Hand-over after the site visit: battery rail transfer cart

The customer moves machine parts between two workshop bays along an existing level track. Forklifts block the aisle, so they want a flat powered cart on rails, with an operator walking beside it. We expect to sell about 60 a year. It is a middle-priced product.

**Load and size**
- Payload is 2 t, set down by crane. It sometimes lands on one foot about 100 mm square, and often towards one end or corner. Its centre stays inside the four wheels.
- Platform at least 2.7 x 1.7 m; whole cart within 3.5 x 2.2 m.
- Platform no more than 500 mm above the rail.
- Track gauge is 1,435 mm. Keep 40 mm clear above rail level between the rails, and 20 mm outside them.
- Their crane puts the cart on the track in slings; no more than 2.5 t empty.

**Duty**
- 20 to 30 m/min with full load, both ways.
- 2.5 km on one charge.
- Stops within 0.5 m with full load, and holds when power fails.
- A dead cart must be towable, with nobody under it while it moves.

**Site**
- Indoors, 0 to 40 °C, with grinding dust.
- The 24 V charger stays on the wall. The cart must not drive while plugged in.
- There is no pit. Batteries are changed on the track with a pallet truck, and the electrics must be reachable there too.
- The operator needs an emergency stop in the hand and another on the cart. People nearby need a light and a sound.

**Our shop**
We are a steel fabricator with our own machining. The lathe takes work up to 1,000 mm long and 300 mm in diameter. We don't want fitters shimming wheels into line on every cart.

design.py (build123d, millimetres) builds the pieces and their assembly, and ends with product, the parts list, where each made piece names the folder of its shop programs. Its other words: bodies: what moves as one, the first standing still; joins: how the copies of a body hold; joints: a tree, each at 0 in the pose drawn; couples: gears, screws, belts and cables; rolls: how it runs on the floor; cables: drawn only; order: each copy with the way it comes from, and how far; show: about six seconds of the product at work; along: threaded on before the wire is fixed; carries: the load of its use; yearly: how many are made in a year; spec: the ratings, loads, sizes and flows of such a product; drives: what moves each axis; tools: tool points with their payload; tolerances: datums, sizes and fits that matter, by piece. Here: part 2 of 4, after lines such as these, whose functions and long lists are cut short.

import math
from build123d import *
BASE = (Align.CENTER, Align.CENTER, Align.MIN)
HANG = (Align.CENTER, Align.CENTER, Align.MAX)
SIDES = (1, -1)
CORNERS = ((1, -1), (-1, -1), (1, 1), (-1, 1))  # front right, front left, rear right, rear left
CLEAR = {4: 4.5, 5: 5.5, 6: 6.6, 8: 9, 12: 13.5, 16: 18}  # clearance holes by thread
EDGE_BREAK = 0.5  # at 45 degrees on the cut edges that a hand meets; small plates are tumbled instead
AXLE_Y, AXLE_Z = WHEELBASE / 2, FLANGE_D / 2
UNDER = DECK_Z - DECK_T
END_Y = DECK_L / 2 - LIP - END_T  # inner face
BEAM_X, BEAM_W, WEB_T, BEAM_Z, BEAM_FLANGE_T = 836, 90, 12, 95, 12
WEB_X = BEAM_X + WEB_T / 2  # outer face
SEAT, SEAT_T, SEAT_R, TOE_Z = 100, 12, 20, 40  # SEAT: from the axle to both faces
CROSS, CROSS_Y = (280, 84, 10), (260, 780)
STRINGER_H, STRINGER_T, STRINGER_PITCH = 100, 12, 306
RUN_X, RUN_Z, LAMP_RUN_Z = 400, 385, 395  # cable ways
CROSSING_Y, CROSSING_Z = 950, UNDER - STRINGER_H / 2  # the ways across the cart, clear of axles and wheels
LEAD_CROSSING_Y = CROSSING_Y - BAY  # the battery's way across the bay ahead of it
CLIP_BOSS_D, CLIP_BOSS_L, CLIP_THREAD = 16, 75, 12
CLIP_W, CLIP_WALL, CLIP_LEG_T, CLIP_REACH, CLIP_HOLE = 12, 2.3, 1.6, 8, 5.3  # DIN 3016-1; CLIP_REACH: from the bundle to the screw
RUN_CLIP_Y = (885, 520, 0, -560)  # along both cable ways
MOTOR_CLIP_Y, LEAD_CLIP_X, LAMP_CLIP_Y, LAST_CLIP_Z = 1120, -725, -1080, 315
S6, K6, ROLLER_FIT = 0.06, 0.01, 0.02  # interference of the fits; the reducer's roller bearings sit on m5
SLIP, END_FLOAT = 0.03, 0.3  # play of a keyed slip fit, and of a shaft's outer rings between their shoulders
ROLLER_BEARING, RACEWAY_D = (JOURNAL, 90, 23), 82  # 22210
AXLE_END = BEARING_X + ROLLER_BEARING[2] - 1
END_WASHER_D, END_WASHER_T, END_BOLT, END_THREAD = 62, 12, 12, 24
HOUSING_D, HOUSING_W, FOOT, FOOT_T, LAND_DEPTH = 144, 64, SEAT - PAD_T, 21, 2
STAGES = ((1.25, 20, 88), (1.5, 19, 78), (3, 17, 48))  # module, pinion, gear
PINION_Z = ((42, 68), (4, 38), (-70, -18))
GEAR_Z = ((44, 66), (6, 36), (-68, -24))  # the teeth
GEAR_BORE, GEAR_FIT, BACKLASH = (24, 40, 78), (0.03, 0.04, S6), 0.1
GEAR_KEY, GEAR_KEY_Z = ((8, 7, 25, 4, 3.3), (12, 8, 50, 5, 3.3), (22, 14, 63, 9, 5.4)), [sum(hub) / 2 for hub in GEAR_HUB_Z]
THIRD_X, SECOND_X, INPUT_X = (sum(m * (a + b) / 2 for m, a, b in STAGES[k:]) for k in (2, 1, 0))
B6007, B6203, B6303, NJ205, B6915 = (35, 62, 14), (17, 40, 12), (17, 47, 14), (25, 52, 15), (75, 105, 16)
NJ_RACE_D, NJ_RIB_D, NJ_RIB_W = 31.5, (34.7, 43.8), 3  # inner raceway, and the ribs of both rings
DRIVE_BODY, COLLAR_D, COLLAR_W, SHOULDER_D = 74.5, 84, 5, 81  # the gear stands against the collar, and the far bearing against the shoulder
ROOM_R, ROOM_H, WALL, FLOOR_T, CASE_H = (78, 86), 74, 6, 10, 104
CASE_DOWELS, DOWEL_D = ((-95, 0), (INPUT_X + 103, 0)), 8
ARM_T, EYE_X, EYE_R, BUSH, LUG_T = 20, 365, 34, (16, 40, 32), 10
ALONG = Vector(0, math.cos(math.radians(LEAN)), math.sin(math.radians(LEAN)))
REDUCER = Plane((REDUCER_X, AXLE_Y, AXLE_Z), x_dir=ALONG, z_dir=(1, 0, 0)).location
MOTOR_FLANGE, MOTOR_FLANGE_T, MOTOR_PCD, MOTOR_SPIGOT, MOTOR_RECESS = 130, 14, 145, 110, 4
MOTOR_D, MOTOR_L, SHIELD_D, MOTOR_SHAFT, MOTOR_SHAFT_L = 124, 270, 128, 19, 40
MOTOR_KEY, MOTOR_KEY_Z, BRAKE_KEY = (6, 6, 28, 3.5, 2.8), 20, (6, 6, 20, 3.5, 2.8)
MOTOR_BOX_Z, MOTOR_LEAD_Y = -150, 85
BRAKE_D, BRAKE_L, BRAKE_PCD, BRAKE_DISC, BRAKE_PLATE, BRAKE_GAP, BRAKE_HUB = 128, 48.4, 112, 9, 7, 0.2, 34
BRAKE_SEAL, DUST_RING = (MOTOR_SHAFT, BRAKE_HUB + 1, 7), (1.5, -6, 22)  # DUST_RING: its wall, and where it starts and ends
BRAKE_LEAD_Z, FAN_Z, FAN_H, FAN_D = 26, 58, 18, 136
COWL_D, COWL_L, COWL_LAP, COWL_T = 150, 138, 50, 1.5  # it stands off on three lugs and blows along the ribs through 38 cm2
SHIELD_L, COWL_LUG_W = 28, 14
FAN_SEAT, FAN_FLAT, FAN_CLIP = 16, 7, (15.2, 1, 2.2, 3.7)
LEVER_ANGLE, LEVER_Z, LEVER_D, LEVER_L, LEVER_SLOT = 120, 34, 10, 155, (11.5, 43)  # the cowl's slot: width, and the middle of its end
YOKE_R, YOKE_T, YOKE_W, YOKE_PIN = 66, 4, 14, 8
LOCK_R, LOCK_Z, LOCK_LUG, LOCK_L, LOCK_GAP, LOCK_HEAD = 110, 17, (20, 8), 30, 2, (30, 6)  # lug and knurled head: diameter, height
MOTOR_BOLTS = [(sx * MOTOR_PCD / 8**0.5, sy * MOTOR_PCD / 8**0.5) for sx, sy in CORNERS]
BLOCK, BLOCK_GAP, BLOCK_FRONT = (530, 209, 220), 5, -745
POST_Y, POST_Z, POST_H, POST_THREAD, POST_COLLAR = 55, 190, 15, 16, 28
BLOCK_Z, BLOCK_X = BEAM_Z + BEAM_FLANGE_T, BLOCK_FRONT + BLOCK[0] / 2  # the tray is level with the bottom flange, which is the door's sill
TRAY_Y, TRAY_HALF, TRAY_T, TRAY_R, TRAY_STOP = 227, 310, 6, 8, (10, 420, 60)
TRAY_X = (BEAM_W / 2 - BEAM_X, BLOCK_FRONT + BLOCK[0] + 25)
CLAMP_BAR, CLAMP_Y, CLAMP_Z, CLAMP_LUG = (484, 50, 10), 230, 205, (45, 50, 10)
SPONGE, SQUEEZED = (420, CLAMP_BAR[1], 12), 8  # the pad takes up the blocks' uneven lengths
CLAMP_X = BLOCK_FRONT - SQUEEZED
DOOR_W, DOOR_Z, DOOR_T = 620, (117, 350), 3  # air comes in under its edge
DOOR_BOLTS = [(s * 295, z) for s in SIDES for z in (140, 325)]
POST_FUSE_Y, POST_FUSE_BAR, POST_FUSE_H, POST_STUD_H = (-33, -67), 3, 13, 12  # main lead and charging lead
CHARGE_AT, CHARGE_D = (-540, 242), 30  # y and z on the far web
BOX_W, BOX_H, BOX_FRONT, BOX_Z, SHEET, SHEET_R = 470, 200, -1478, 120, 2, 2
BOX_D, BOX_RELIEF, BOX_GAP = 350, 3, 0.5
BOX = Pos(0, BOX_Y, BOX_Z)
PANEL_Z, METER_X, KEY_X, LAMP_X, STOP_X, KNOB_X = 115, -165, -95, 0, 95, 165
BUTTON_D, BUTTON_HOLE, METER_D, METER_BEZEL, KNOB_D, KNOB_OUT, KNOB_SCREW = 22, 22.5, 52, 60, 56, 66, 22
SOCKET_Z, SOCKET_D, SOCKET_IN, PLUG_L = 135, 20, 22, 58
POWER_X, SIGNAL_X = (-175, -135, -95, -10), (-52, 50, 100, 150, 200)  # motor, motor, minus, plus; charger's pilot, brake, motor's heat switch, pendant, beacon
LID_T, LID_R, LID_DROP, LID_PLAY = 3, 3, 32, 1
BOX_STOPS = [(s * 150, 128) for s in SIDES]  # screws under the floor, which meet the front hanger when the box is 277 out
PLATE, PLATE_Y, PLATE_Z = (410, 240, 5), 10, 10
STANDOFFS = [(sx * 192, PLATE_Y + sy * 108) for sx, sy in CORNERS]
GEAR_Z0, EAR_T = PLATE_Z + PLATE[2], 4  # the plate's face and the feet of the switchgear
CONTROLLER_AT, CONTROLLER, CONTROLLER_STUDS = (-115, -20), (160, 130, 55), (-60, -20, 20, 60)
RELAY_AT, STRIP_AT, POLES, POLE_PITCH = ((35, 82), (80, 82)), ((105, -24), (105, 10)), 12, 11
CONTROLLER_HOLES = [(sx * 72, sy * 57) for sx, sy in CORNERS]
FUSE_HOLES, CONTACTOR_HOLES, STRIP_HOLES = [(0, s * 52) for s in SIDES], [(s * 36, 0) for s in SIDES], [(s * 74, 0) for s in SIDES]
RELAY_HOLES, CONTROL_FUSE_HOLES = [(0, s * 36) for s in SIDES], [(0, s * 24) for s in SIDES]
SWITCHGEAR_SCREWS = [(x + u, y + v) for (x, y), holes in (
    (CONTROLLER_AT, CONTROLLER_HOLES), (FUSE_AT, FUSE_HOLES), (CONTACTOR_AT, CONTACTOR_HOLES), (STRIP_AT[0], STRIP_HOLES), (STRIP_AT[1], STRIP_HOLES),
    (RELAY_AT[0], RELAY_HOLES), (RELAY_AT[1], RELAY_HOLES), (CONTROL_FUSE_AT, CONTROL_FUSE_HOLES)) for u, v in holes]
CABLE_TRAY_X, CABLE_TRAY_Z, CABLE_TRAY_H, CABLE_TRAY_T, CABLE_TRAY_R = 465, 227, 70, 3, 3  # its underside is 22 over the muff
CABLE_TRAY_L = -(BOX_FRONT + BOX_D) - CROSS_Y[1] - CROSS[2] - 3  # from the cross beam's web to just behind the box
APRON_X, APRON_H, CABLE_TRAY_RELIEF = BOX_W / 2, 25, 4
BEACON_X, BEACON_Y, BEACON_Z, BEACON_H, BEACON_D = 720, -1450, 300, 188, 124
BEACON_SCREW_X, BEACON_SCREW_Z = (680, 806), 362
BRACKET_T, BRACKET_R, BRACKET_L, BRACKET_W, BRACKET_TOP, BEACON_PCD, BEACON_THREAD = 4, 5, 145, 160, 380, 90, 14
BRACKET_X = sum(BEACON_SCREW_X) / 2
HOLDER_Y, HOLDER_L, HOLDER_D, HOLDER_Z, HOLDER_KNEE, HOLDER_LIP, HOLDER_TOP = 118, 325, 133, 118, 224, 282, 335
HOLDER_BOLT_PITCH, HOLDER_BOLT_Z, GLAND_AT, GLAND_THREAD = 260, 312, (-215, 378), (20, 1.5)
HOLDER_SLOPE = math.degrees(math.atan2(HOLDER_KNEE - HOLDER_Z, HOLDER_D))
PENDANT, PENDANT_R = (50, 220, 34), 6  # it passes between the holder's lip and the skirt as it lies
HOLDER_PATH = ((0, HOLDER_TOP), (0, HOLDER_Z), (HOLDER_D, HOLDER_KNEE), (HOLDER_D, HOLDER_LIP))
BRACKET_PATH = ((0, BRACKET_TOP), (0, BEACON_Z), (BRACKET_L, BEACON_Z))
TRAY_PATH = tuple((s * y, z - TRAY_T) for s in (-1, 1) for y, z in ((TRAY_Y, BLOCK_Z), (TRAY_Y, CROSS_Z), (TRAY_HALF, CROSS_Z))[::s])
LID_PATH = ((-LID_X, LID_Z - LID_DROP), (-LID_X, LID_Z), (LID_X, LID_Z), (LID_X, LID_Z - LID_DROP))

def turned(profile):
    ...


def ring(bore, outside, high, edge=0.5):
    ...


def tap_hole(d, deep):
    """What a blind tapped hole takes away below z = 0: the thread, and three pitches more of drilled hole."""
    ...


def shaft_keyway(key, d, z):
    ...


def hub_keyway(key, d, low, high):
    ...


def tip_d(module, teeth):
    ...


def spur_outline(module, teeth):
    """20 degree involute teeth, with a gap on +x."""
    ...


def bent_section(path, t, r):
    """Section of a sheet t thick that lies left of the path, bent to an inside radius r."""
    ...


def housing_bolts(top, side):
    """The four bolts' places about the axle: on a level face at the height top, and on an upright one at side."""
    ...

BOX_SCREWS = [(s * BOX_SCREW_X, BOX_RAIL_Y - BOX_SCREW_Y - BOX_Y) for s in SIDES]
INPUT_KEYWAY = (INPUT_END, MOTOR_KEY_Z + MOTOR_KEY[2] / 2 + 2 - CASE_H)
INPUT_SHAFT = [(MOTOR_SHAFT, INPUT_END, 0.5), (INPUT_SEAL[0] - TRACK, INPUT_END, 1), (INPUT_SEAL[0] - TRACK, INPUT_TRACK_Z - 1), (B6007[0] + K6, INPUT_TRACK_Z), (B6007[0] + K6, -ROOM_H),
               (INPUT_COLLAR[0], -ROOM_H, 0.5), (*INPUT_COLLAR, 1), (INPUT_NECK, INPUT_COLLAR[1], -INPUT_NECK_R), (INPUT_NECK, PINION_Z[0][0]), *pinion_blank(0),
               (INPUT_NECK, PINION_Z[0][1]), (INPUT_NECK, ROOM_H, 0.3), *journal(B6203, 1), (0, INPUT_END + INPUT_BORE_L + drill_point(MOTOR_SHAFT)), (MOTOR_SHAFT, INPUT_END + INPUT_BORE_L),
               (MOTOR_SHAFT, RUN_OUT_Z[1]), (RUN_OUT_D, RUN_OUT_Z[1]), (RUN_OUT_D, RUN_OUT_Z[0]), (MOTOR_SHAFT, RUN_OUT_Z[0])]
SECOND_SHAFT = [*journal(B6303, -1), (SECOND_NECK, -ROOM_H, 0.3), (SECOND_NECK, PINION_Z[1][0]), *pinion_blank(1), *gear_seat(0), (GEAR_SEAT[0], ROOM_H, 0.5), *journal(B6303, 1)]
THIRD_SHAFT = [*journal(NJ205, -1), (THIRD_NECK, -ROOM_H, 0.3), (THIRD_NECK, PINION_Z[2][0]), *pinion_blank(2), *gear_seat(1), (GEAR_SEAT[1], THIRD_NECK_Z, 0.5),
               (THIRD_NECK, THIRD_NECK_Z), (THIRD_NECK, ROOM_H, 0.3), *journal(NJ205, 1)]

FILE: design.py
def pinion_shaft(profile, stage):
    (module, teeth, _), (low, high) = STAGES[stage], PINION_Z[stage]
    with BuildPart() as shaft:
        add(turned(profile))
        with BuildSketch(Plane.XY.offset(low)):
            Circle(tip_d(module, teeth))
        extrude(amount=high - low, mode=Mode.SUBTRACT)
        with BuildSketch(Plane.XY.offset(low)):
            add(spur_outline(module, teeth))
        extrude(amount=high - low)
        if stage:
            add(shaft_keyway(GEAR_KEY[stage - 1], GEAR_BORE[stage - 1], GEAR_KEY_Z[stage - 1]), mode=Mode.SUBTRACT)
        else:
            add(hub_keyway(MOTOR_KEY, MOTOR_SHAFT, *INPUT_KEYWAY), mode=Mode.SUBTRACT)
    return shaft.part


def make_input_shaft():
    return pinion_shaft(INPUT_SHAFT, 0)


def make_second_shaft():
    return pinion_shaft(SECOND_SHAFT, 1)


def make_third_shaft():
    return pinion_shaft(THIRD_SHAFT, 2)


GEAR_SPACER = ring(GEAR_BORE[2] + 0.2, COLLAR_D, ROOM_H + GEAR_Z[2][0])  # between the axle gear and the near bearing


def make_gear_spacer():
    return turned(GEAR_SPACER)


ARM_EYE_X = EYE_X - INPUT_X


def make_torque_arm():
    half = MOTOR_BOLTS[0][0] + 15
    with BuildPart() as arm:
        with BuildSketch() as outline:
            Polygon((-half, -half), (half, -half), (ARM_EYE_X + EYE_R, -EYE_R + 10), (ARM_EYE_X + EYE_R, EYE_R - 10), (half, half), (-half, half), align=None)
            fillet(outline.vertices(), 15)
            Circle(40, mode=Mode.SUBTRACT)
        extrude(amount=ARM_T)
        with Locations(MOTOR_BOLTS):
            Hole(CLEAR[8] / 2)
        with Locations((ARM_EYE_X, 0)):
            Hole(BUSH[1] / 2)
        chamfer(arm.edges().filter_by(GeomType.CIRCLE).filter_by(lambda e: abs(e.radius - BUSH[1] / 2) < 0.01).sort_by(Axis.Z)[-1], 1)
    return arm.part


# ---------------------------------------------------------------- battery tray, control box, holder

def make_battery_tray():
    """A trough whose flanges lie under the two battery beams."""
    with BuildPart() as tray:
        extrude(bent_section(TRAY_PATH, TRAY_T, TRAY_R), (TRAY_X[1] - TRAY_X[0]) / 2, both=True)
        chamfer(tray.edges().filter_by(Plane.XY) + tray.edges().filter_by(Axis.Z).filter_by(lambda e: abs(e.center().X) > TRAY_HALF - 0.01), EDGE_BREAK)
    return tray.part


def make_tray_stop():
    with BuildPart() as stop:
        Box(*TRAY_STOP, align=BASE)
    return stop.part


CLAMP_HOLES, CLAMP_LUG_Y = [(s * CLAMP_Y, 0) for s in SIDES], CROSS_Y[0] - CLAMP_LUG[0] / 2
CLAMP_LUG_HOLE = (CLAMP_Y - CLAMP_LUG_Y, 0)


def make_clamp_bar():
    with BuildPart() as bar:
        Box(*CLAMP_BAR, align=BASE)
        with Locations(CLAMP_HOLES):
            Hole(CLEAR[8] / 2)
    return bar.part


def make_clamp_lug():
    with BuildPart() as lug:
        Box(*CLAMP_LUG)
        with Locations(CLAMP_LUG_HOLE):
            Hole(8 / 2)
    return lug.part


def door_outline():
    with BuildSketch() as outline:
        with Locations((0, sum(DOOR_Z) / 2)):
            RectangleRounded(DOOR_W, DOOR_Z[1] - DOOR_Z[0], 10)
        with Locations(DOOR_BOLTS):
            Circle(CLEAR[8] / 2, mode=Mode.SUBTRACT)
    return outline.sketch


def make_battery_door():
    with BuildPart() as door:
        extrude(door_outline(), DOOR_T)
        chamfer([edge for face in door.faces().filter_by(Plane.XY) for edge in face.outer_wire().edges()], EDGE_BREAK)
    return door.part


# Holes of the box: (place across the wall, height, diameter); in the floor (x, y, diameter)
FRONT_HOLES = [(METER_X, PANEL_Z, METER_D + 0.5), *((x, PANEL_Z, BUTTON_HOLE) for x in (KEY_X, LAMP_X, STOP_X, KNOB_X)),
               *((KNOB_X, PANEL_Z + s * KNOB_SCREW, CLEAR[5]) for s in SIDES)]
BACK_HOLES = [(x, SOCKET_Z, SOCKET_D + 0.3) for x in POWER_X + SIGNAL_X]
FLOOR_HOLES = [*((x, y, 8.7) for x, y in BOX_SCREWS + BOX_STOPS), *((x, y, 7.1) for x, y in STANDOFFS)]
BOX_BEND, SIDE_H = SHEET + SHEET_R, BOX_H - SHEET_R  # the sides end under the lid's bends


def make_control_box():
    """Four walls folded up from the floor; the front wall is the panel. The corner reliefs are still open and let grinding dust in; they must be closed."""
    x, y, low = BOX_W / 2, BOX_D / 2, BOX_BEND + BOX_RELIEF
    trough = lambda half: bent_section(((-half, SIDE_H), (-half, 0), (half, 0), (half, SIDE_H)), SHEET, SHEET_R)
    with BuildPart() as box:
        with BuildSketch(Plane.XZ):
            add(trough(x))
        extrude(amount=y - low, both=True)
        with BuildSketch(Plane.YZ):
            add(trough(y))
        extrude(amount=x - low, both=True)
        with Locations([(0, s * (y - SHEET / 2), low) for s in SIDES]):
            Box(BOX_W, SHEET, BOX_H - low, align=BASE)
        fillet(box.edges().filter_by(Axis.Y).group_by(Axis.Z)[-1], SHEET_R)
        with Locations([(s * (x - SHEET / 2), 0, low) for s in SIDES]):
            Box(SHEET, BOX_D - 2 * (SHEET + BOX_GAP), SIDE_H - low, align=BASE)
        chamfer(box.edges().filter_by(Axis.Y).filter_by(lambda e: e.length > y).group_by(Axis.Z)[-1], EDGE_BREAK)  # the sides' rims
        chamfer(box.edges().filter_by(lambda e: abs(e.center().Y) > y - 0.01 and e.center().Z > low + 0.01), EDGE_BREAK)  # round the panel and the back
        with BuildSketch(Plane.YZ), Locations([(s * (y - SHEET), BOX_H) for s in SIDES]):  # inside their rims
            RegularPolygon(EDGE_BREAK, 4)
        extrude(amount=x, both=True, mode=Mode.SUBTRACT)
        with BuildSketch(Plane.XY.offset(low)), Locations([(sx * x, sy * (y - SHEET - BOX_GAP / 2)) for sx, sy in CORNERS]):  # a vee breaks both lips of each corner seam
            RegularPolygon(EDGE_BREAK + BOX_GAP / 2, 4)
        extrude(amount=BOX_H - low, mode=Mode.SUBTRACT)
        for wall, holes in ((Plane.XZ.offset(y - SHEET), FRONT_HOLES), (Plane.XZ.offset(-y), BACK_HOLES), (Plane.XY, FLOOR_HOLES)):
            with BuildSketch(wall):
                for u, v, d in holes:
                    with Locations((u, v)):
                        Circle(d / 2)
            extrude(amount=SHEET, mode=Mode.SUBTRACT)
    return box.part


def make_box_lid():
    """It stays in the frame. Its flanges guide the box, whose back wall bears up against it when the box is out."""
    with BuildPart() as lid:
        extrude(bent_section(LID_PATH, LID_T, LID_R), BOX_D / 2, both=True)
        chamfer(lid.edges().filter_by(Plane.XY) + lid.edges().filter_by(Axis.Z).group_by(Axis.Y)[0], EDGE_BREAK)
    return lid.part


def make_cable_tray():
    """Its origin is the middle of its underside's front edge. The sides and two front lips are folded up; between the lips an apron is folded down."""
    t, r, relief, x, high = CABLE_TRAY_T, CABLE_TRAY_R, CABLE_TRAY_RELIEF, CABLE_TRAY_X, CABLE_TRAY_H
    corner = t + r + relief
    with BuildPart() as tray:
        with BuildSketch(Plane.XZ.offset(-corner)):
            add(bent_section(((-x, high), (-x, 0), (x, 0), (x, high)), t, r))
        extrude(amount=corner - CABLE_TRAY_L)
        for start, end in ((APRON_X + relief, x - corner), (corner - x, -APRON_X - relief)):
            with BuildSketch(Plane.YZ.offset(start)):
                add(bent_section(((0, high), (0, 0), (corner, 0)), t, r))
            extrude(amount=end - start)
        with BuildSketch(Plane.YZ):
            add(bent_section(((t, t - APRON_H), (t, 0), (corner, 0)), t, r))
        extrude(amount=APRON_X, both=True)
    return tray.part


def make_clip_boss():
    with BuildPart() as boss:
        Cylinder(CLIP_BOSS_D / 2, CLIP_BOSS_L, align=HANG)
        add(tap_hole(5, CLIP_THREAD), mode=Mode.SUBTRACT)
    return boss.part


def make_mounting_plate():
    with BuildPart() as board:
        with BuildSketch(), Locations((0, PLATE_Y)):
            RectangleRounded(*PLATE[:2], 6)
        extrude(amount=PLATE[2])
        with Locations(STANDOFFS):
            Hole(CLEAR[5] / 2)
        with Locations(SWITCHGEAR_SCREWS):
            Hole(5 / 2)
    return board.part


def make_holder():
    with BuildPart() as holder:
        extrude(bent_section(HOLDER_PATH, SHEET, SHEET_R), HOLDER_L / 2 - SHEET, both=True)
        chamfer(holder.edges().filter_by(Axis.Z).filter_by(lambda e: e.center().Y > HOLDER_LIP - 0.01), EDGE_BREAK)  # the rims of back and lip; the sides take the ends' welds
        with Locations([(0, HOLDER_BOLT_Z, s * HOLDER_BOLT_PITCH / 2) for s in SIDES]):
            Cylinder(CLEAR[8] / 2, 2 * SHEET, rotation=(0, 90, 0), mode=Mode.SUBTRACT)
    return holder.part


def make_holder_end():
    with BuildPart() as end:
        with BuildSketch() as outline:
            Polygon((0, HOLDER_LIP), *HOLDER_PATH[1:], align=None)
            fillet(outline.vertices().sort_by(Axis.Y)[:2], SHEET + SHEET_R)
        extrude(amount=SHEET)
    return end.part


# The bracket's x runs along the cart from the front plate, and its z across the cart
BRACKET_HOLES = [(BEACON_Y + END_Y + u, BEACON_X - BRACKET_X, d) for u, d in ((-BEACON_PCD / 2, CLEAR[5]), (0, 22), (BEACON_PCD / 2, CLEAR[5]))]


def make_beacon_bracket():
    with BuildPart() as bracket:
        extrude(bent_section(BRACKET_PATH, BRACKET_T, BRACKET_R), BRACKET_W / 2, both=True)
        with Locations([(0, BEACON_SCREW_Z, x - BRACKET_X) for x in BEACON_SCREW_X]):
            Cylinder(CLEAR[6] / 2, 2 * BRACKET_T, rotation=(0, 90, 0), mode=Mode.SUBTRACT)
        for x, z, d in BRACKET_HOLES:
            with Locations((x, BEACON_Z, z)):
                Cylinder(d / 2, 2 * BRACKET_T, rotation=(90, 0, 0), mode=Mode.SUBTRACT)
    return bracket.part


# ---------------------------------------------------------------- standard parts

HEXAGON = {6: (10, 4, 5.2), 8: (13, 5.3, 6.8), 12: (18, 7.5, 10.8), 16: (24, 10, 14.8)}  # across flats, head, nut
SPRING_M16, SPRING_M12, SPRING_M8, SPRING_CAP = (16.2, 27.4, 3.5), (12.2, 21.1, 2.5), (8.1, 14.8, 2), (8.1, 12.7, 2)  # lock washers
PLUG_RING = (12.2, 16, 1.5)


def hexagon(flats, high):
    with BuildPart() as part:
        with BuildSketch():
            RegularPolygon(flats / 2, 6, major_radius=False)
        extrude(amount=high)
        add(turned([(0, 0), (flats, 0), (1.16 * flats, 0.06 * flats), (1.16 * flats, high - 0.06 * flats), (flats, high), (0, high)]), mode=Mode.INTERSECT)
    return part.part


def shank(d, length):
    return turned([(0, -length), (d, -length, 0.6), (d, 0), (0, 0)])


def make_hex_bolt(d, length):
    with BuildPart() as bolt:
        add([hexagon(*HEXAGON[d][:2]), shank(d, length)])
    return bolt.part


def make_socket_screw(d, length, head, high, edge):
    with BuildPart() as screw:
        add([turned([(0, 0), (head, 0), (head, high, edge), (0, high)]), shank(d, length)])
        with BuildSketch(Plane.XY.offset(high)):
            RegularPolygon(0.35 * d, 6, major_radius=False)
        extrude(amount=-high / 2, mode=Mode.SUBTRACT)
    return screw.part


def make_pan_screw(d, length, head, high):
    with BuildPart() as screw:
        add([turned([(0, 0), (head, 0), (head, high, -0.55 * high), (0, high)]), shank(d, length)])
        with Locations((0, 0, high)), PolarLocations(0, 2, angular_range=180):
            Box(0.9 * d, 0.2 * d, high, mode=Mode.SUBTRACT)
    return screw.part


def make_nut(d, locking=False):
    flats, _, high = HEXAGON[d]
    with BuildPart() as nut:
        add(hexagon(flats, high))
        if locking:
            with Locations((0, 0, high)):
                Cone(0.47 * flats, 0.4 * flats, 0.3 * d, align=BASE)
        Hole(d / 2)
    return nut.part


def make_washer(bore, outside, high):
    with BuildPart() as washer:
        Cylinder(outside / 2, high, align=BASE)
        Hole(bore / 2)
    return washer.part


def make_spring_washer(bore, outside, high):
    """Pressed flat."""
    with BuildPart() as washer:
        add(make_washer(bore, outside, high))
        with Locations(Location((outside / 2, 0, high / 2), (30, 0, 0))):
            Box(outside / 2, 0.7, 4 * high, mode=Mode.SUBTRACT)
    return washer.part


def make_clinch_nut(d, neck, body, high):
    return turned([(d, -0.9), (neck, -0.9), (neck, 0), (body, 0), (body, high), (d, high)])


def make_dowel():
    return turned([(0, 0), (DOWEL_D, 0, 0.8), (DOWEL_D, 24, 0.8), (0, 24)])


def make_key(key):
    with BuildPart() as part:
        with BuildSketch():
            SlotOverall(key[2], key[0])
        extrude(amount=key[1])
        chamfer(part.edges().filter_by(Plane.XY), 0.3)
    return part.part


def make_circlip(groove, t, wide, lug):
    inner = groove / 2
    with BuildPart() as clip:
        with BuildSketch():
            with Locations((0, 0.2 * wide)):
                Circle(inner + 0.8 * wide)
            Rectangle(2.8 * lug, inner + lug, align=(Align.CENTER, Align.MAX))
            Circle(inner + lug, mode=Mode.INTERSECT)
            Circle(inner, mode=Mode.SUBTRACT)
            Rectangle(0.9 * lug, groove, align=(Align.CENTER, Align.MAX), mode=Mode.SUBTRACT)
            with Locations([(s * 0.9 * lug, -math.sqrt((inner + lug / 2) ** 2 - (0.9 * lug) ** 2)) for s in SIDES]):
                Circle(0.2 * lug, mode=Mode.SUBTRACT)
        extrude(amount=t)
    return clip.part


def race_d(bearing):
    return bearing[0] + 0.32 * (bearing[1] - bearing[0])


def ball_track(bearing, play=0):
    """The balls keep the two rings together; they are drawn as one torus on the inner ring"""
    bore, outside, w = bearing
    with BuildPart() as track, Locations((0, 0, w / 2)):
        Torus((bore + outside) / 4, 0.15 * (outside - bore) + play)
    return track.part


def make_inner_ring(bearing):
    with BuildPart() as inner:
        add([turned([(bearing[0], 0, 0.5), (race_d(bearing), 0), (race_d(bearing), bearing[2]), (bearing[0], bearing[2], 0.5)]), ball_track(bearing)])
    return inner.part


def make_outer_ring(bearing):
    bore = race_d(bearing) + 0.5
    with BuildPart() as outer:
        add(turned([(bore, 0), (bearing[1], 0, 0.3), (bearing[1], bearing[2], 0.3), (bore, bearing[2])]))
        add(ball_track(bearing, 0.04), mode=Mode.SUBTRACT)
    return outer.part


def make_nj_inner_ring():
    """Its one rib lies on z = 0, at the shaft's shoulder: the two bearings of a shaft each hold it one way."""
    bore, _, w = NJ205
    return turned([(bore, 0, 0.5), (NJ_RIB_D[0], 0), (NJ_RIB_D[0], NJ_RIB_W), (NJ_RACE_D, NJ_RIB_W), (NJ_RACE_D, w, 0.5), (bore, w, 0.5)])


def make_nj_outer_ring():
    """The rollers stay between its two ribs; they are drawn as one ring"""
    (_, outside, w), rib, rollers, low = NJ205, NJ_RIB_D[1], NJ_RACE_D + 0.08, NJ_RIB_W + 0.04
    return turned([(rib, 0), (outside, 0, 0.3), (outside, w, 0.3), (rib, w), (rib, w - low), (rollers, w - low), (rollers, low), (rib, low)])


def roller_bearing_ring(outer):
    """The inner ring with its rollers is a slice of a ball, and the outer ring's raceway is hollowed to match."""
    bore, outside, w = ROLLER_BEARING
    with BuildPart() as part:
        add(turned(ring(bore, outside, w)))
        with Locations((0, 0, w / 2)):
            Sphere(RACEWAY_D / 2 + 0.04 * outer, mode=Mode.SUBTRACT if outer else Mode.INTERSECT)
    return part.part


def make_wheel_bearing_inner_ring():
    return roller_bearing_ring(False)


def make_wheel_bearing_outer_ring():
    return roller_bearing_ring(True)


def make_shaft_seal(d, outside, w):
    """The air side lies on z = 0. Free, its rubber rim is larger than the seat, and its lip smaller than the shaft."""
    d, outside = d - 0.6, outside + 0.3
    case = [(0.93, 0), (1, 0.1), (1, 0.9), (0.93, 1), (0.76, 1), (0.72, 0.95), (0.72, 0.28)]
    lip = [(0.3, 0.28), (0.25, 0.42), (0.4, 0.6), (0.36, 0.88), (0.23, 0.95), (0, 0.72), (0.2, 0.28), (0.22, 0)]
    return turned([*((d + a * (outside - d), b * w) for a, b in case), *((d + 2 * a * w, b * w) for a, b in lip)])


def make_grease_nipple():
    with BuildPart() as nipple:
        add([hexagon(7, 3), turned([(0, -5.5), (6, -5.5, 0.6), (6, 3), (4.9, 4.4), (4.9, 5.8), (6.5, 6.8), (6.5, 7.9), (3.2, 10.5), (0, 10.5)])])
        Cylinder(1.25, 11, mode=Mode.SUBTRACT)
    return nipple.part


def make_oil_plug():
    return make_socket_screw(12, 12, 17, 3, 0.5)


def make_breather():
    with BuildPart() as breather:
        add([hexagon(17, 6), turned([(0, -12), (12, -12, 0.6), (12, 6), (9, 6), (9, 9), (16, 9), (16, 16, -2), (0, 16)])])
        with Locations((0, 0, -12)):
            Cylinder(2, 21, align=BASE, mode=Mode.SUBTRACT)
        with Locations((0, 0, 7.5)):
            Cylinder(1, 12, rotation=(90, 0, 0), mode=Mode.SUBTRACT)
    return breather.part


def make_rubber_bush():
    """Rubber bonded between two steel sleeves, drawn as one steel solid"""
    bore, outside, length = BUSH
    half = [(24, length / 2), (24, length / 2 - 3), (outside - 4, length / 2 - 5), (outside - 4, length / 2 - 3), (outside + 0.04, length / 2 - 3, 0.8)]
    return turned([(bore + 0.2, length / 2), *half, *((d, -z, *edge) for d, z, *edge in half[::-1]), (bore + 0.2, -length / 2)])


def make_grommet(hole, bore, panel):
    """Its nose is pushed through the hole, and catches behind it."""
    rim, barb = hole + 8, hole + 1.6
    return turned([(bore, -3, -0.5), (hole - 1, -3), (barb, -0.5), (barb, 0), (hole, 0), (hole, panel), (rim, panel), (rim, panel + 2.5, -1), (bore, panel + 2.5, -0.5)])


def make_cable_clip(d):
    """Its legs lie on z = 0, and the bundle runs along y. The steel band and its rubber lining are drawn as one solid"""
    r, screw = d / 2 + CLIP_WALL, d / 2 + CLIP_REACH
    with BuildPart() as clip:
        with BuildSketch():
            Rectangle(screw, CLIP_W, align=(Align.MIN, Align.CENTER))
            with Locations((screw, 0)):
                Circle(CLIP_W / 2)
                Circle(CLIP_HOLE / 2, mode=Mode.SUBTRACT)
        extrude(amount=CLIP_LEG_T)
        with BuildSketch(Plane.XZ), Locations((0, r)):
            Circle(r)
            Circle(d / 2, mode=Mode.SUBTRACT)
        extrude(amount=CLIP_W / 2, both=True)
    return clip.part


def make_cable_gland():
    with BuildPart() as gland:
        add(turned([(0, -9), (20, -9, 0.7), (20, 0), (21, 0), (21, 18), (24, 18), (24, 27, -4), (0, 27)]))
        add(hexagon(25, 6.5))
        with Locations((0, 0, 8)):
            add(hexagon(25, 10))
        Hole(11 / 2)
    return gland.part


# ---------------------------------------------------------------- motor: its flange lies on z = 0, and its shaft points to +z

COWL_SCREWS = [Rot(0, 0, a) * Location((COWL_D / 2, 0, SHIELD_L / 2 - MOTOR_L), (0, 90, 0)) for a in (0, 120, 240)]
BRAKE = Location((0, 0, -MOTOR_L)) * Plane((0, 0, 0), x_dir=(0, 1, 0), z_dir=(0, 0, -1)).location
BRAKE_SCREWS = [(BRAKE_PCD / 2 * math.cos(math.radians(a)), BRAKE_PCD / 2 * math.sin(math.radians(a))) for a in (90, 210, 330)]
RELEASE = Rot(0, 0, LEVER_ANGLE)
LEVER, LOCK = RELEASE * Pos(0, 0, LEVER_Z), RELEASE * Pos(LOCK_R, 0, LOCK_Z)  # the lever points along its x, and swings about its y
MOTOR_LEADS, HEAT_LEAD = [(-52, MOTOR_LEAD_Y, MOTOR_BOX_Z + s * 24) for s in SIDES], (-52, MOTOR_LEAD_Y, MOTOR_BOX_Z)


def make_motor_stator():
    with BuildPart() as motor:
        with BuildSketch():
            RectangleRounded(MOTOR_FLANGE, MOTOR_FLANGE, 12)
            with Locations(MOTOR_BOLTS):
                Circle(CLEAR[8] / 2, mode=Mode.SUBTRACT)
        extrude(amount=-MOTOR_FLANGE_T)
        add(make_washer(80, MOTOR_SPIGOT - 0.04, MOTOR_RECESS - 0.5))
        Cylinder(MOTOR_D / 2, MOTOR_L, align=HANG)
        with Locations((0, 0, -MOTOR_L)):
            Cylinder(SHIELD_D / 2, SHIELD_L, align=BASE)
        with BuildSketch(Plane.XY.offset(-MOTOR_L)):  # lugs for the cowl
            with PolarLocations(COWL_D / 2, len(COWL_SCREWS)):
                Rectangle(COWL_D - SHIELD_D + 4, COWL_LUG_W)
            Circle(COWL_D / 2, mode=Mode.INTERSECT)
        extrude(amount=SHIELD_L)
        with BuildSketch(Plane.XY.offset(-MOTOR_FLANGE_T - 30)):  # cooling ribs, clear of the four bolts
            with Locations([Rot(0, 0, 90 * k + a) * Pos(MOTOR_D / 2, 0) for k in range(4) for a in (-30, -15, 0, 15, 30)]):
                Rectangle(14, 4)
        extrude(amount=-(MOTOR_L - 80))
        with BuildSketch(Plane.XZ.offset(-50)), Locations((0, MOTOR_BOX_Z)):  # terminal box
            RectangleRounded(72, 84, 8)
        extrude(amount=-52)
        with Locations(MOTOR_LEADS):
            Cylinder(10, 17, rotation=(0, 90, 0), align=BASE)
            Cylinder(5, 8, rotation=(0, 90, 0), align=BASE, mode=Mode.SUBTRACT)
        with Locations(HEAT_LEAD):
            Cylinder(7.5, 17, rotation=(0, 90, 0), align=BASE)
            Cylinder(3.5, 8, rotation=(0, 90, 0), align=BASE, mode=Mode.SUBTRACT)
        add(turned([(0, -MOTOR_L), (20.1, -MOTOR_L), (20.1, 20 - MOTOR_L), (82, 20 - MOTOR_L), (82, -20), (20.1, -20), (20.1, 0), (0, 0)]), mode=Mode.SUBTRACT)
        with Locations(BRAKE), Locations(BRAKE_SCREWS):
            Cylinder(3, 15, align=HANG, mode=Mode.SUBTRACT)
        with Locations(COWL_SCREWS):
            Cylinder(2, 9, align=HANG, mode=Mode.SUBTRACT)
    return motor.part


def make_motor_rotor():
    """Its shaft slips into the reducer's on a key; the fan sits on a flat at the other end, behind a circlip."""
    d, seat, (groove, t, *_) = MOTOR_SHAFT - SLIP, FAN_SEAT - SLIP, FAN_CLIP
    shoulder = -MOTOR_L - FAN_Z
    clip, tail = shoulder - FAN_H, shoulder - FAN_H - 4
    with BuildPart() as rotor:
        add(turned([(0, tail), (seat, tail, 0.5), (seat, clip - t - 0.1), (groove, clip - t - 0.1), (groove, clip), (seat, clip), (seat, shoulder),
                    (d, shoulder, 0.3), (d, 1 - MOTOR_L), (20, 1 - MOTOR_L), (20, 20.2 - MOTOR_L), (26, 20.2 - MOTOR_L), (26, 30 - MOTOR_L), (50, 30 - MOTOR_L),
                    (50, 75 - MOTOR_L), (80, 80 - MOTOR_L), (80, -35), (26, -30), (26, -20.2), (20, -20.2), (20, 0),
                    (d, 0), (d, MOTOR_SHAFT_L, 1), (0, MOTOR_SHAFT_L)]))
        with Locations((0, FAN_FLAT - SLIP, shoulder)):
            Box(FAN_SEAT, FAN_SEAT, shoulder - tail, align=(Align.CENTER, Align.MIN, Align.MAX), mode=Mode.SUBTRACT)
        add([shaft_keyway(MOTOR_KEY, MOTOR_SHAFT, MOTOR_KEY_Z), shaft_keyway(BRAKE_KEY, MOTOR_SHAFT, -MOTOR_L - BRAKE_KEY[2] / 2)], mode=Mode.SUBTRACT)
    return rotor.part


def make_brake_body():
    low = BRAKE_DISC + BRAKE_PLATE + BRAKE_GAP
    with BuildPart() as body:
        add(turned([(BRAKE_HUB + 1, low), (BRAKE_D, low), (BRAKE_D, BRAKE_L, 1.3), (80, BRAKE_L), (80, BRAKE_L - 0.8), (BRAKE_HUB + 1, BRAKE_L - 0.8)]))
        with Locations(BRAKE_SCREWS):
            Cylinder(5, low, align=BASE)
            Hole(3.2)
        with Locations((0, -BRAKE_D / 2, BRAKE_LEAD_Z)):
            Box(7, 6, 7, mode=Mode.SUBTRACT)
        with Locations(LEVER), Locations([(0, s * (BRAKE_D / 2 + YOKE_T)) for s in SIDES]):
            Cylinder(YOKE_PIN / 2, 2 * YOKE_T + 1, rotation=(90, 0, 0))
        with BuildSketch(Plane(LOCK)):  # lug for the lock screw
            Circle(LOCK_LUG[0] / 2)
            Rectangle(LOCK_R - BRAKE_D / 2 + 1, LEVER_D, align=(Align.MAX, Align.CENTER))
            Circle(8 / 2, mode=Mode.SUBTRACT)
        extrude(amount=LOCK_LUG[1])
    return body.part


def make_brake_lever():
    """Its yoke swings on the body's two pins and draws the plate off the disc. The pull rods and the monitoring switch lie inside"""
    with BuildPart() as lever:
        with BuildSketch():
            Circle(YOKE_R + YOKE_T)
            Circle(YOKE_R, mode=Mode.SUBTRACT)
            with Locations((-YOKE_PIN, 0)):
                Rectangle(2 * YOKE_R, 3 * YOKE_R, align=(Align.MAX, Align.CENTER), mode=Mode.SUBTRACT)
        extrude(amount=YOKE_W / 2, both=True)
        Cylinder(YOKE_PIN / 2 + 0.05, 3 * YOKE_R, rotation=(90, 0, 0), mode=Mode.SUBTRACT)
        root, knob = YOKE_R + 1, LEVER_L - 24
        add(turned([(0, root), (LEVER_D, root), (LEVER_D, knob), (2 * LEVER_D, knob, -3), (2 * LEVER_D, LEVER_L, -8), (0, LEVER_L)]), rotation=(0, 90, 0))
    return lever.part


def make_brake_lock_screw():
    """In service it stands clear of the lever, and its nut locks it."""
    with BuildPart() as screw:
        add([turned([(0, 0), (LOCK_HEAD[0], 0, 0.5), (*LOCK_HEAD, 0.5), (0, LOCK_HEAD[1])]), shank(8, LOCK_L)])
    return screw.part


def make_brake_lock_nut():
    return turned(ring(8, *LOCK_HEAD))


def make_brake_plate():
    with BuildPart() as armature:
        with Locations((0, 0, BRAKE_DISC)):
            add(make_washer(BRAKE_HUB + 1, BRAKE_D - 1, BRAKE_PLATE))
        with Locations(BRAKE_SCREWS):
            Hole(5.2)
    return armature.part


def make_brake_disc():
    high = BRAKE_KEY[2]
    with BuildPart() as disc:
        add(turned([(MOTOR_SHAFT, 0), (BRAKE_PCD - 12, 0), (BRAKE_PCD - 12, BRAKE_DISC), (BRAKE_HUB, BRAKE_DISC), (BRAKE_HUB, high), (MOTOR_SHAFT, high)]))
        add(hub_keyway(BRAKE_KEY, MOTOR_SHAFT, 0, high), rotation=(0, 0, 90), mode=Mode.SUBTRACT)
    return disc.part


def make_brake_dust_ring():
    """A rubber band over the brake's gap, notched for the cowl's lugs and for the lock screw's."""
    wall, low, high = DUST_RING
    with BuildPart() as band:
        with Locations((0, 0, low)):
            add(make_washer(BRAKE_D, BRAKE_D + 2 * wall, high - low))
        with BuildSketch(Plane.XY.offset(low)), PolarLocations(BRAKE_D / 2, 3, 90):
            Rectangle(10, COWL_LUG_W + 1)
        extrude(amount=-low, mode=Mode.SUBTRACT)
        with BuildSketch(Plane.XY.offset(LOCK_Z)), Locations([RELEASE * Pos(BRAKE_D / 2, 0)]):
            Rectangle(10, LEVER_D + 1)
        extrude(amount=high - LOCK_Z, mode=Mode.SUBTRACT)
    return band.part


def make_fan():
    with BuildPart() as fan:
        Cylinder(FAN_D / 2 - 8, 2, align=BASE)
        Cylinder(15, FAN_H, align=BASE)
        with PolarLocations(FAN_D / 4 + 7, 9):
            Box(FAN_D / 2 - 14, 2, FAN_H, align=BASE)
        with BuildSketch():
            Circle(FAN_SEAT / 2)
            with Locations((FAN_FLAT, 0)):
                Rectangle(FAN_SEAT, FAN_SEAT, align=(Align.MIN, Align.CENTER), mode=Mode.SUBTRACT)
        extrude(amount=FAN_H, mode=Mode.SUBTRACT)
    return fan.part

def make_fan_cowl():
    d, low, high = COWL_D + 2 * COWL_T, -COWL_LAP, COWL_L - COWL_LAP
    with BuildPart() as cowl:
        add(turned([(COWL_D, low), (d, low), (d, high, -8), (0, high), (0, high - COWL_T), (COWL_D, high - COWL_T, COWL_T - 8)]))
        with BuildSketch(Plane.XY.offset(high)), PolarLocations(43, 20):
            SlotOverall(38, 6)
        extrude(amount=-COWL_T, mode=Mode.SUBTRACT)
        with BuildSketch(Plane.XZ), Locations((0, low)):  # slot for the brake's lead
            SlotCenterToCenter(2 * (BRAKE_LEAD_Z - low), 10, rotation=90)
        extrude(amount=d, mode=Mode.SUBTRACT)
        with BuildSketch(Plane(RELEASE * Plane.YZ.location)), Locations((0, low)):  # and for its lug and lever
            SlotCenterToCenter(2 * (LEVER_SLOT[1] - low), LEVER_SLOT[0], rotation=90)
        extrude(amount=d, mode=Mode.SUBTRACT)
        with Locations([BRAKE.inverse() * at for at in COWL_SCREWS]):
            Cylinder(CLEAR[4] / 2, 4 * COWL_T, mode=Mode.SUBTRACT)
    return cowl.part


# ---------------------------------------------------------------- bought electrics

def stud(d, high):
    """A terminal stud with its nut."""
    with BuildPart() as part:
        Cylinder(d / 2, high, align=BASE)
        with BuildSketch():
            RegularPolygon(0.82 * d, 6, major_radius=False)
        extrude(amount=0.5 * high)
    return part.part


def footed(foot, body, holes):
    """A device's body on a foot with screw holes."""
    with BuildPart() as part:
        with BuildSketch():
            RectangleRounded(*foot, 3)
            with Locations(holes):
                Circle(CLEAR[5] / 2, mode=Mode.SUBTRACT)
        extrude(amount=EAR_T)
        with BuildSketch():
            RectangleRounded(*body[:2], 2)
        extrude(amount=body[2])
    return part.part


def on_post(y):
    """The face of a terminal on a block's end; its x points down, the way that the leads leave."""
    return Plane((-BLOCK[0] / 2 - POST_H, y, POST_Z), x_dir=(0, 0, -1), z_dir=(-1, 0, 0)).location


def make_battery():
    """Its terminals and its handle are on the end that faces the door; the safety valves lie under its flat top."""
    with BuildPart() as block:
        with BuildSketch():
            RectangleRounded(*BLOCK[:2], 8)
        extrude(amount=BLOCK[2])
        with BuildSketch(Plane.XY.offset(35)), Locations((-BLOCK[0] / 2, 0)):
            RectangleRounded(80, 130, 20)
            RectangleRounded(60, 110, 10, mode=Mode.SUBTRACT)
        extrude(amount=16)
        with Locations([on_post(s * POST_Y) for s in SIDES]):
            add(turned([(0, -POST_H), (POST_COLLAR, -POST_H), (POST_COLLAR, 6 - POST_H, 0.5), (20, 6 - POST_H), (20, 0), (0, 0)]))
            Cylinder(4, POST_THREAD, align=HANG, mode=Mode.SUBTRACT)
    return block.part


def make_post_boot():
    """It is stretched over the terminal's collar; the leads leave by its window."""
    bore, outside, top = POST_COLLAR - 0.4, POST_COLLAR + 5, 12
    with BuildPart() as boot:
        add(turned([(bore, -POST_H, 0.5), (outside, -POST_H), (outside, top, -4), (0, top), (0, top - 2.5), (bore, top - 2.5, -1.5)]))
        with Locations((0, 0, 7 - POST_H)):
            Box(outside, 20, 13, align=(Align.MIN, Align.CENTER, Align.MIN), mode=Mode.SUBTRACT)
    return boot.part


def make_clamp_pad():
    with BuildPart() as pad:
        Box(*SPONGE, align=HANG)
    return pad.part


def make_battery_fuse():
    """A bar on the plus post, with a fuse and a stud for each lead."""
    with BuildPart() as fuse:
        with BuildSketch():
            with Locations((0, POST_FUSE_Y[1] / 2)):
                RectangleRounded(22, 22 - POST_FUSE_Y[1], 3)
            Circle(CLEAR[8] / 2, mode=Mode.SUBTRACT)
        extrude(amount=POST_FUSE_BAR)
        with Locations([(0, y) for y in POST_FUSE_Y]):
            Box(20, 20, POST_FUSE_H, align=BASE)
            with Locations((0, 0, POST_FUSE_H)):
                add(stud(8, POST_STUD_H))
    return fuse.part


def make_battery_fuse_cover():
    """It is pushed onto the ends of the studs, and shuts in the plus terminal as well."""
    wide, wall, grip, roof = POST_COLLAR + 2, 2, 5, POST_FUSE_H + POST_STUD_H
    with BuildPart() as cover:
        with Locations((0, POST_FUSE_Y[1] / 2, -POST_H)):
            Box(wide + 2 * wall, wide - POST_FUSE_Y[1] + 2 * wall, POST_H + roof + wall, align=BASE)
            fillet(cover.edges().filter_by(Axis.Z), 2 * wall)
            Box(wide, wide - POST_FUSE_Y[1], POST_H + roof, align=BASE, mode=Mode.SUBTRACT)
        with Locations([(wide / 2, y, roof) for y in POST_FUSE_Y]):
            Box(4 * wall, 12, POST_STUD_H, align=HANG, mode=Mode.SUBTRACT)
        with Locations([(0, y, roof - grip) for y in POST_FUSE_Y]):
            add(make_washer(8 - S6, 8 + 2 * wall, grip))
    return cover.part


STUD_H, STUD_X, CONTROLLER_STUD_Y, FUSE_STUD_Y, FUSE_H, CONTACTOR_H, TERMINAL_X = 14, 16, 32, 31, 30, 62, 7


def make_controller():
    w, d, h = CONTROLLER
    with BuildPart() as controller:
        add(footed((w, d), (w - 4, d - 32, h), CONTROLLER_HOLES))
        with Locations([(x, CONTROLLER_STUD_Y, h) for x in CONTROLLER_STUDS]):
            add(stud(6, STUD_H))
        with Locations((40, -28, h)):
            Box(44, 14, 10, align=BASE)  # signal connector
    return controller.part


def make_main_fuse():
    with BuildPart() as fuse:
        add(footed((32, 120), (32, 88, FUSE_H), FUSE_HOLES))
        with Locations((0, 0, FUSE_H)):
            Box(20, 80, 2, align=BASE)
            Box(22, 32, 9, align=BASE)
            with GridLocations(0, 2 * FUSE_STUD_Y, 1, 2):
                add(stud(8, STUD_H))
    return fuse.part


def make_contactor():
    with BuildPart() as contactor:
        add(footed((86, 44), (56, 44, CONTACTOR_H), CONTACTOR_HOLES))
        with Locations((0, 0, CONTACTOR_H)), GridLocations(2 * STUD_X, 0, 2, 1):
            add(stud(8, STUD_H))
        with Locations((0, -22, 24)), GridLocations(16, 0, 2, 1):
            Box(6, 12, 2)  # coil tags
    return contactor.part


RELAY_H = 26


def make_relay():
    with BuildPart() as relay:
        add(footed((28, 84), (28, 58, RELAY_H), RELAY_HOLES))
        with Locations((0, 0, RELAY_H)):
            Box(22, 28, 35, align=BASE)
    return relay.part


STRIP_H = 16


def make_terminal_strip():
    with BuildPart() as strip:
        add(footed((162, 26), (POLES * POLE_PITCH + 3, 26, STRIP_H - 2), STRIP_HOLES))
        with GridLocations(POLE_PITCH, 0, POLES + 1, 1):
            Box(1.5, 24, STRIP_H + 5, align=BASE)
        with GridLocations(POLE_PITCH, 2 * TERMINAL_X, POLES, 2):
            Cylinder(3.4, STRIP_H, align=BASE)
    return strip.part


def make_control_fuse():
    return footed((16, 60), (16, 34, RELAY_H), CONTROL_FUSE_HOLES)


# Panel devices: the panel's face is z = 0, and the outside is +z
BUTTON_DEPTH, DISCONNECT_DEPTH = 45, 84
LENS_THREAD, KNOB_THREAD = (26, 1, 3, 8), (8, 1.25, 34, 46)  # diameter, pitch, from, to


def make_ring_nut(d, outside, high, panel=SHEET):
    with BuildPart() as nut:
        with BuildSketch(Plane.XY.offset(-panel)):
            Circle(outside / 2)
            Circle(d / 2, mode=Mode.SUBTRACT)
            with PolarLocations(outside / 2 + 0.3, 12):
                Circle(1.3, mode=Mode.SUBTRACT)
        extrude(amount=-high)
    return nut.part


def make_meter():
    with BuildPart() as meter:
        add(turned([(0, -BUTTON_DEPTH + 6), (METER_D, -BUTTON_DEPTH + 6), (METER_D, 0), (METER_BEZEL, 0), (METER_BEZEL, 7, -3), (38, 7), (38, 6), (42, 6), (42, 3), (0, 3)]))
        with GridLocations(2 * TERMINAL_X, 0, 2, 1):
            Cylinder(2.5, BUTTON_DEPTH, align=HANG)
    return meter.part


def make_meter_dial():
    """It lies behind the bezel's lip."""
    return turned([(0, 3), (42, 3), (42, 6), (0, 6)])


def button_body(collar, high):
    """Collar and M22 barrel of a panel device, with its two terminals behind."""
    with BuildPart() as body:
        add(turned([(0, 4 - BUTTON_DEPTH), (BUTTON_D, 4 - BUTTON_DEPTH), (BUTTON_D, 0), (collar, 0), (collar, high, 1), (0, high)]))
        with GridLocations(2 * TERMINAL_X, 0, 2, 1):
            Cylinder(2.5, BUTTON_DEPTH, align=HANG)
    return body.part


def make_key_switch():
    return button_body(27, 6)


def make_key_barrel():
    with BuildPart() as barrel:
        add(turned([(0, 6), (17, 6), (17, 9, 0.6), (0, 9)]))
        with BuildSketch(Plane.YZ), Locations((0, 15)):
            RectangleRounded(16, 14, 4)
        extrude(amount=1.5, both=True)
    return barrel.part


def make_lamp():
    d, _, low, high = LENS_THREAD
    with BuildPart() as lamp:
        add(button_body(33, low))
        Cylinder(d / 2, high, align=BASE)
    return lamp.part


def make_lamp_lens():
    """It screws onto the lamp's collar."""
    d, _, low, high = LENS_THREAD
    return turned([(0, high), (d, high), (d, low), (32, low), (32, 14, -5), (0, 14)])


def make_stop_button():
    return button_body(29.5, 11)


def make_stop_head():
    return turned([(0, 11), (18, 11), (18, 20), (36, 20, -1.5), (36, 36, -8), (0, 36)])


def make_disconnect():
    d, _, low, high = KNOB_THREAD
    with BuildPart() as switch:
        with BuildSketch(Plane.XY.offset(-SHEET)):
            RectangleRounded(62, 66, 6)
        extrude(amount=SHEET + STUD_H - DISCONNECT_DEPTH)
        add(turned([(0, -SHEET), (BUTTON_D, -SHEET), (BUTTON_D, 10, 1), (16, 10), (16, low), (d, low), (d, high), (0, high)]))
        with Locations(Location((0, 0, STUD_H - DISCONNECT_DEPTH), (180, 0, 0))), GridLocations(2 * STUD_X, 0, 2, 1):
            add(stud(8, STUD_H))
        with Locations([(0, s * KNOB_SCREW, -SHEET) for s in SIDES]):
            Cylinder(2.5, 11, align=HANG, mode=Mode.SUBTRACT)
    return switch.part


def make_disconnect_knob():
    """It screws onto the stem, once that stands through the panel."""
    d, _, low, high = KNOB_THREAD
    return turned([(d, low), (26, low), (32, 44), (KNOB_D, 48, -3), (KNOB_D, KNOB_OUT, -10), (0, KNOB_OUT), (0, high + 2), (d, high + 2)])


def make_socket():
    """Keyed panel socket; the plug's ring screws onto its mouth."""
    with BuildPart() as socket:
        add(turned([(0, -SOCKET_IN), (10, -SOCKET_IN), (10, -12), (SOCKET_D, -12), (SOCKET_D, 0), (27, 0), (27, 3), (SOCKET_D, 3), (SOCKET_D, 14, 0.7), (15, 14), (15, 4), (0, 4)]))
        with Locations((7, 0, 4)):
            Box(2, 2, 10, align=BASE)
    return socket.part


def make_plug():
    with BuildPart() as plug:
        add(turned([(0, 5), (14.8, 5, 0.5), (14.8, 14), (SOCKET_D, 14), (SOCKET_D, 5), (26, 5, 1), (26, 22, 1), (21, 22), (21, 44), (15, PLUG_L), (0, PLUG_L)]))
        with Locations((7, 0, 5)):
            Box(2.6, 2.4, 9, align=BASE, mode=Mode.SUBTRACT)
    return plug.part


CHARGE_IN, PILOT_Y = 36, -10


def make_charging_socket():
    """The plug, as it goes in, opens a pilot switch beside the two poles."""
    with BuildPart() as socket:
        add(turned([(0, 6 - CHARGE_IN), (CHARGE_D, 6 - CHARGE_IN), (CHARGE_D, 0), (44, 0), (44, 5, 1), (36, 5), (36, 24, 2), (0, 24)]))
        with GridLocations(2 * TERMINAL_X, 0, 2, 1):
            Cylinder(3.5, CHARGE_IN, align=HANG)
        with Locations((0, PILOT_Y)):
            Box(10, 6, CHARGE_IN, align=HANG)
    return socket.part


# The beacon hangs down from z = 0
BEACON_BASE, LENS_D, GUARD_WIRE = 45, 102, 4


def make_beacon_base():
    with BuildPart() as base:
        add(turned([(0, -BEACON_BASE), (BEACON_D, -BEACON_BASE, 2), (BEACON_D, -30), (112, -26), (112, 0, 2), (16, 0), (16, 14, -3), (0, 14)]))
        with GridLocations(0, BEACON_PCD, 1, 2):
            Cylinder(2.5, BEACON_THREAD, align=HANG, mode=Mode.SUBTRACT)
    return base.part


def make_beacon_lens():
    top, bottom, wall, r = -BEACON_BASE, 16 - BEACON_H, 3, 36
    return turned([(0, bottom), (LENS_D, bottom, -r), (LENS_D, top), (LENS_D - 2 * wall, top), (LENS_D - 2 * wall, bottom + wall, wall - r), (0, bottom + wall)])


def guard_rib(r, low, bend):
    with BuildPart() as rib:
        with BuildLine(Plane.XZ):
            straight = Line((r, -BEACON_BASE), (r, low + bend))
            JernArc(straight @ 1, straight % 1, bend, -90)
        with BuildSketch(Plane.XY.offset(-BEACON_BASE)), Locations((r, 0)):
            Circle(GUARD_WIRE / 2 - 0.5)
        sweep()
    return rib.part


def make_beacon_guard():
    r, low, bend = BEACON_D / 2 - GUARD_WIRE, GUARD_WIRE / 2 - BEACON_H, 40
    with BuildPart() as guard:
        with BuildSketch(Plane.XZ), Locations((r + 2, -BEACON_BASE - 32), (r + 2, low + bend + 8), (r - bend, low)):
            RectangleRounded(GUARD_WIRE, GUARD_WIRE + 1, 1.5)
        revolve()
        with PolarLocations(0, 6, 15):
            add(guard_rib(r, low, bend))
    return guard.part


def make_pendant():
    """Start, forward and back buttons and a speed knob; on its lower end, an emergency stop with two contacts."""
    w, length, h = PENDANT
    with BuildPart() as pendant:
        Box(w, length, h, align=BASE)
        fillet(pendant.edges().filter_by(Axis.Y), PENDANT_R)
        with Locations([(0, y, h) for y in (-66, -22, 22, 66)]):
            Cylinder(13, 7, align=BASE)
        with Locations((0, length / 2, h / 2)):
            Cone(14, 9, 14, rotation=(-90, 0, 0), align=BASE)
    return pendant.part


def make_pendant_stop():
    return turned([(0, 0), (20, 0), (20, 8), (32, 8, -1), (32, 18, -6), (0, 18)])


# ---------------------------------------------------------------- places

def frame(origin, x, z):
    return Plane(origin, x_dir=x, z_dir=z).location


FLIP = Rot(180, 0, 0)
UP, DOWN, RIGHT, LEFT, FRONT, REAR = (0, 0, 1), (0, 0, -1), (1, 0, 0), (-1, 0, 0), (0, -1, 0), (0, 1, 0)
AXLES = [frame((0, sy * AXLE_Y, AXLE_Z), ALONG, (sx, 0, 0)) for sx, sy in CORNERS]
SEATS = [frame((sx * BEAM_X, sy * AXLE_Y, AXLE_Z), (0, -sy, 0), (-sy, 0, 0)) for sx, sy in CORNERS]
OUTER = [frame((sx * (BEAM_X + HOUSING_W / 2), sy * AXLE_Y, AXLE_Z), DOWN, (sx, 0, 0)) for sx, sy in CORNERS]
INNER = [frame((sx * (BEAM_X - HOUSING_W / 2), sy * AXLE_Y, AXLE_Z), DOWN, (-sx, 0, 0)) for sx, sy in CORNERS]

# Each shaft is turned so that its teeth stand in the gaps of the next gear
THIRD_TURN = 180 + 180 / STAGES[2][1]
SECOND_TURN = 180 + (180 - THIRD_TURN * STAGES[1][2]) / STAGES[1][1]
INPUT_TURN = 180 + (180 - SECOND_TURN * STAGES[0][2]) / STAGES[0][1]
THIRD, SECOND, INPUT = (REDUCER * Location((x, 0, 0), turn) for x, turn in ((THIRD_X, THIRD_TURN), (SECOND_X, SECOND_TURN), (INPUT_X, INPUT_TURN)))
MOTOR, ROTOR = REDUCER * Pos(INPUT_X, 0, -CASE_H), INPUT * Pos(0, 0, -CASE_H)
ARM = REDUCER * Pos(INPUT_X, 0, CASE_H)
LUG_GAP = BUSH[2] + 0.6  # the bolt draws the lugs onto the bush's sleeve
HOLDER = frame((WEB_X, HOLDER_Y, 0), RIGHT, FRONT)
BEACON = Pos(BEACON_X, BEACON_Y, BEACON_Z)
CHARGER = frame((-WEB_X, *CHARGE_AT), REAR, LEFT)
# The pendant lies on the holder's sloping floor, with its upper edge against the back
SLOPE = math.radians(HOLDER_SLOPE)
PENDANT_AT = (Location((WEB_X + SHEET, HOLDER_Y - 25, HOLDER_Z + SHEET * (1 + math.sin(SLOPE)) / math.cos(SLOPE)), (0, -HOLDER_SLOPE, 0))
              * Pos(PENDANT[0] / 2 - PENDANT_R + PENDANT_R / math.cos(SLOPE) + (PENDANT[2] - PENDANT_R) * math.tan(SLOPE), 0))
BLOCKS = [Pos(BLOCK_X, s * (BLOCK[1] + BLOCK_GAP) / 2, BLOCK_Z) for s in (-1, 1)]
PLUS_POST, *LINK_POSTS, MINUS_POST = (at * on_post(s * POST_Y) for at in BLOCKS for s in (-1, 1))
BOOTS = [LINK_POSTS[0] * Rot(0, 0, -90), LINK_POSTS[1] * Rot(0, 0, 90), MINUS_POST]
CLAMP = frame((CLAMP_X, 0, CLAMP_Z), REAR, LEFT)
CROSSINGS = (*((k, CROSSING_Y) for k in (1, 0, -1)), (2, -CROSSING_Y), (-2, -LEAD_CROSSING_Y))  # stringer, and its grommet's y


def clip_at(d, foot, face, way, screw=UP):
    """A clip's size, place and way. Its boss stands out of a wall along face, and its cables run that way to the control box."""
    return d, frame(Vector(foot) + Vector(face) * CLIP_BOSS_L, screw, face), Vector(way)


def on_stringer(d, k, y, face, way=FRONT):
    return clip_at(d, (k * STRINGER_PITCH + face[0] * STRINGER_T / 2, y, RUN_Z), face, way)


MOTOR_CLIP, BRAKE_CLIP, LAMP_CLIP = on_stringer(18, 0, MOTOR_CLIP_Y, RIGHT), on_stringer(6, 0, MOTOR_CLIP_Y, LEFT), on_stringer(6, 2, LAMP_CLIP_Y, RIGHT, REAR)
LEFT_CLIPS, RIGHT_CLIPS = ([on_stringer(d, k, y, face) for d, y in zip(sizes, RUN_CLIP_Y)] for k, face, sizes in ((-1, LEFT, (18, 18, 18, 25)), (1, RIGHT, (12, 12, 12, 16))))
LEAD_CLIP = clip_at(18, (LEAD_CLIP_X, -CROSS_Y[0] - CROSS[2], RUN_Z), FRONT, RIGHT)
LAST_CLIPS = {s: clip_at(d, (s * RUN_X, -CROSS_Y[1] - CROSS[2], LAST_CLIP_Z), FRONT, DOWN, (s, 0, 0)) for s, d in ((-1, 25), (1, 18))}  # over the cable tray
CLIPS = [BRAKE_CLIP, *LEFT_CLIPS, MOTOR_CLIP, *RIGHT_CLIPS, LAMP_CLIP, LEAD_CLIP, *LAST_CLIPS.values()]
CLIP_BOSSES = [at * Pos(d / 2 + CLIP_REACH, 0) for d, at, _ in CLIPS]


def on_panel(x):
    return BOX * frame((x, -BOX_D / 2, PANEL_Z), RIGHT, FRONT)


def on_back(x):
    return BOX * frame((x, BOX_D / 2, SOCKET_Z), UP, REAR)


def on_plate(x, y, z=0):
    return BOX * Pos(x, y, GEAR_Z0 + z)


def along_cart(x, y, z, sy, t):
    """For a plate t thick that stands lengthwise about x, and runs from y towards the end sy."""
    return frame((x - sy * t / 2, y, z), (0, sy, 0), (sy, 0, 0))


def across_cart(y, depth, sy):
    return frame((0, sy * y, UNDER - depth / 2), UP, (-sy, 0, 0))


if __name__ == "__main__":
    def copies_of(piece, places):
        return [place * piece for place in places]

    def clips_of(size):
        return copies_of(make_cable_clip(size), [at for d, at, _ in CLIPS if d == size])

    def on_top(places, washer):
        return [place * Pos(0, 0, washer[2]) for place in places]

    hex_m8x16, hex_m8x20, spring_m16, spring_m8, spring_cap = make_hex_bolt(8, 16), make_hex_bolt(8, 20), *(make_spring_washer(*size) for size in (SPRING_M16, SPRING_M8, SPRING_CAP))
    pan_m5x10, ring_nut, socket, socket_nut, plug = make_pan_screw(5, 10, 9.5, 3.7), make_ring_nut(BUTTON_D, 29, 6), make_socket(), make_ring_nut(SOCKET_D, 27, 5), make_plug()
    clamp_bolts, door_bolts = [CLAMP * Pos(x, y, CLAMP_BAR[2]) for x, y in CLAMP_HOLES], [frame((-WEB_X - DOOR_T, y, z), REAR, LEFT) for y, z in DOOR_BOLTS]
    end_bolts, housing_nuts = [at * Pos(0, 0, AXLE_END + 1 + END_WASHER_T) for at in AXLES], [s * at * Pos(0, 0, SEAT_T) for s in SEATS for at in housing_bolts(SEAT, SEAT)]
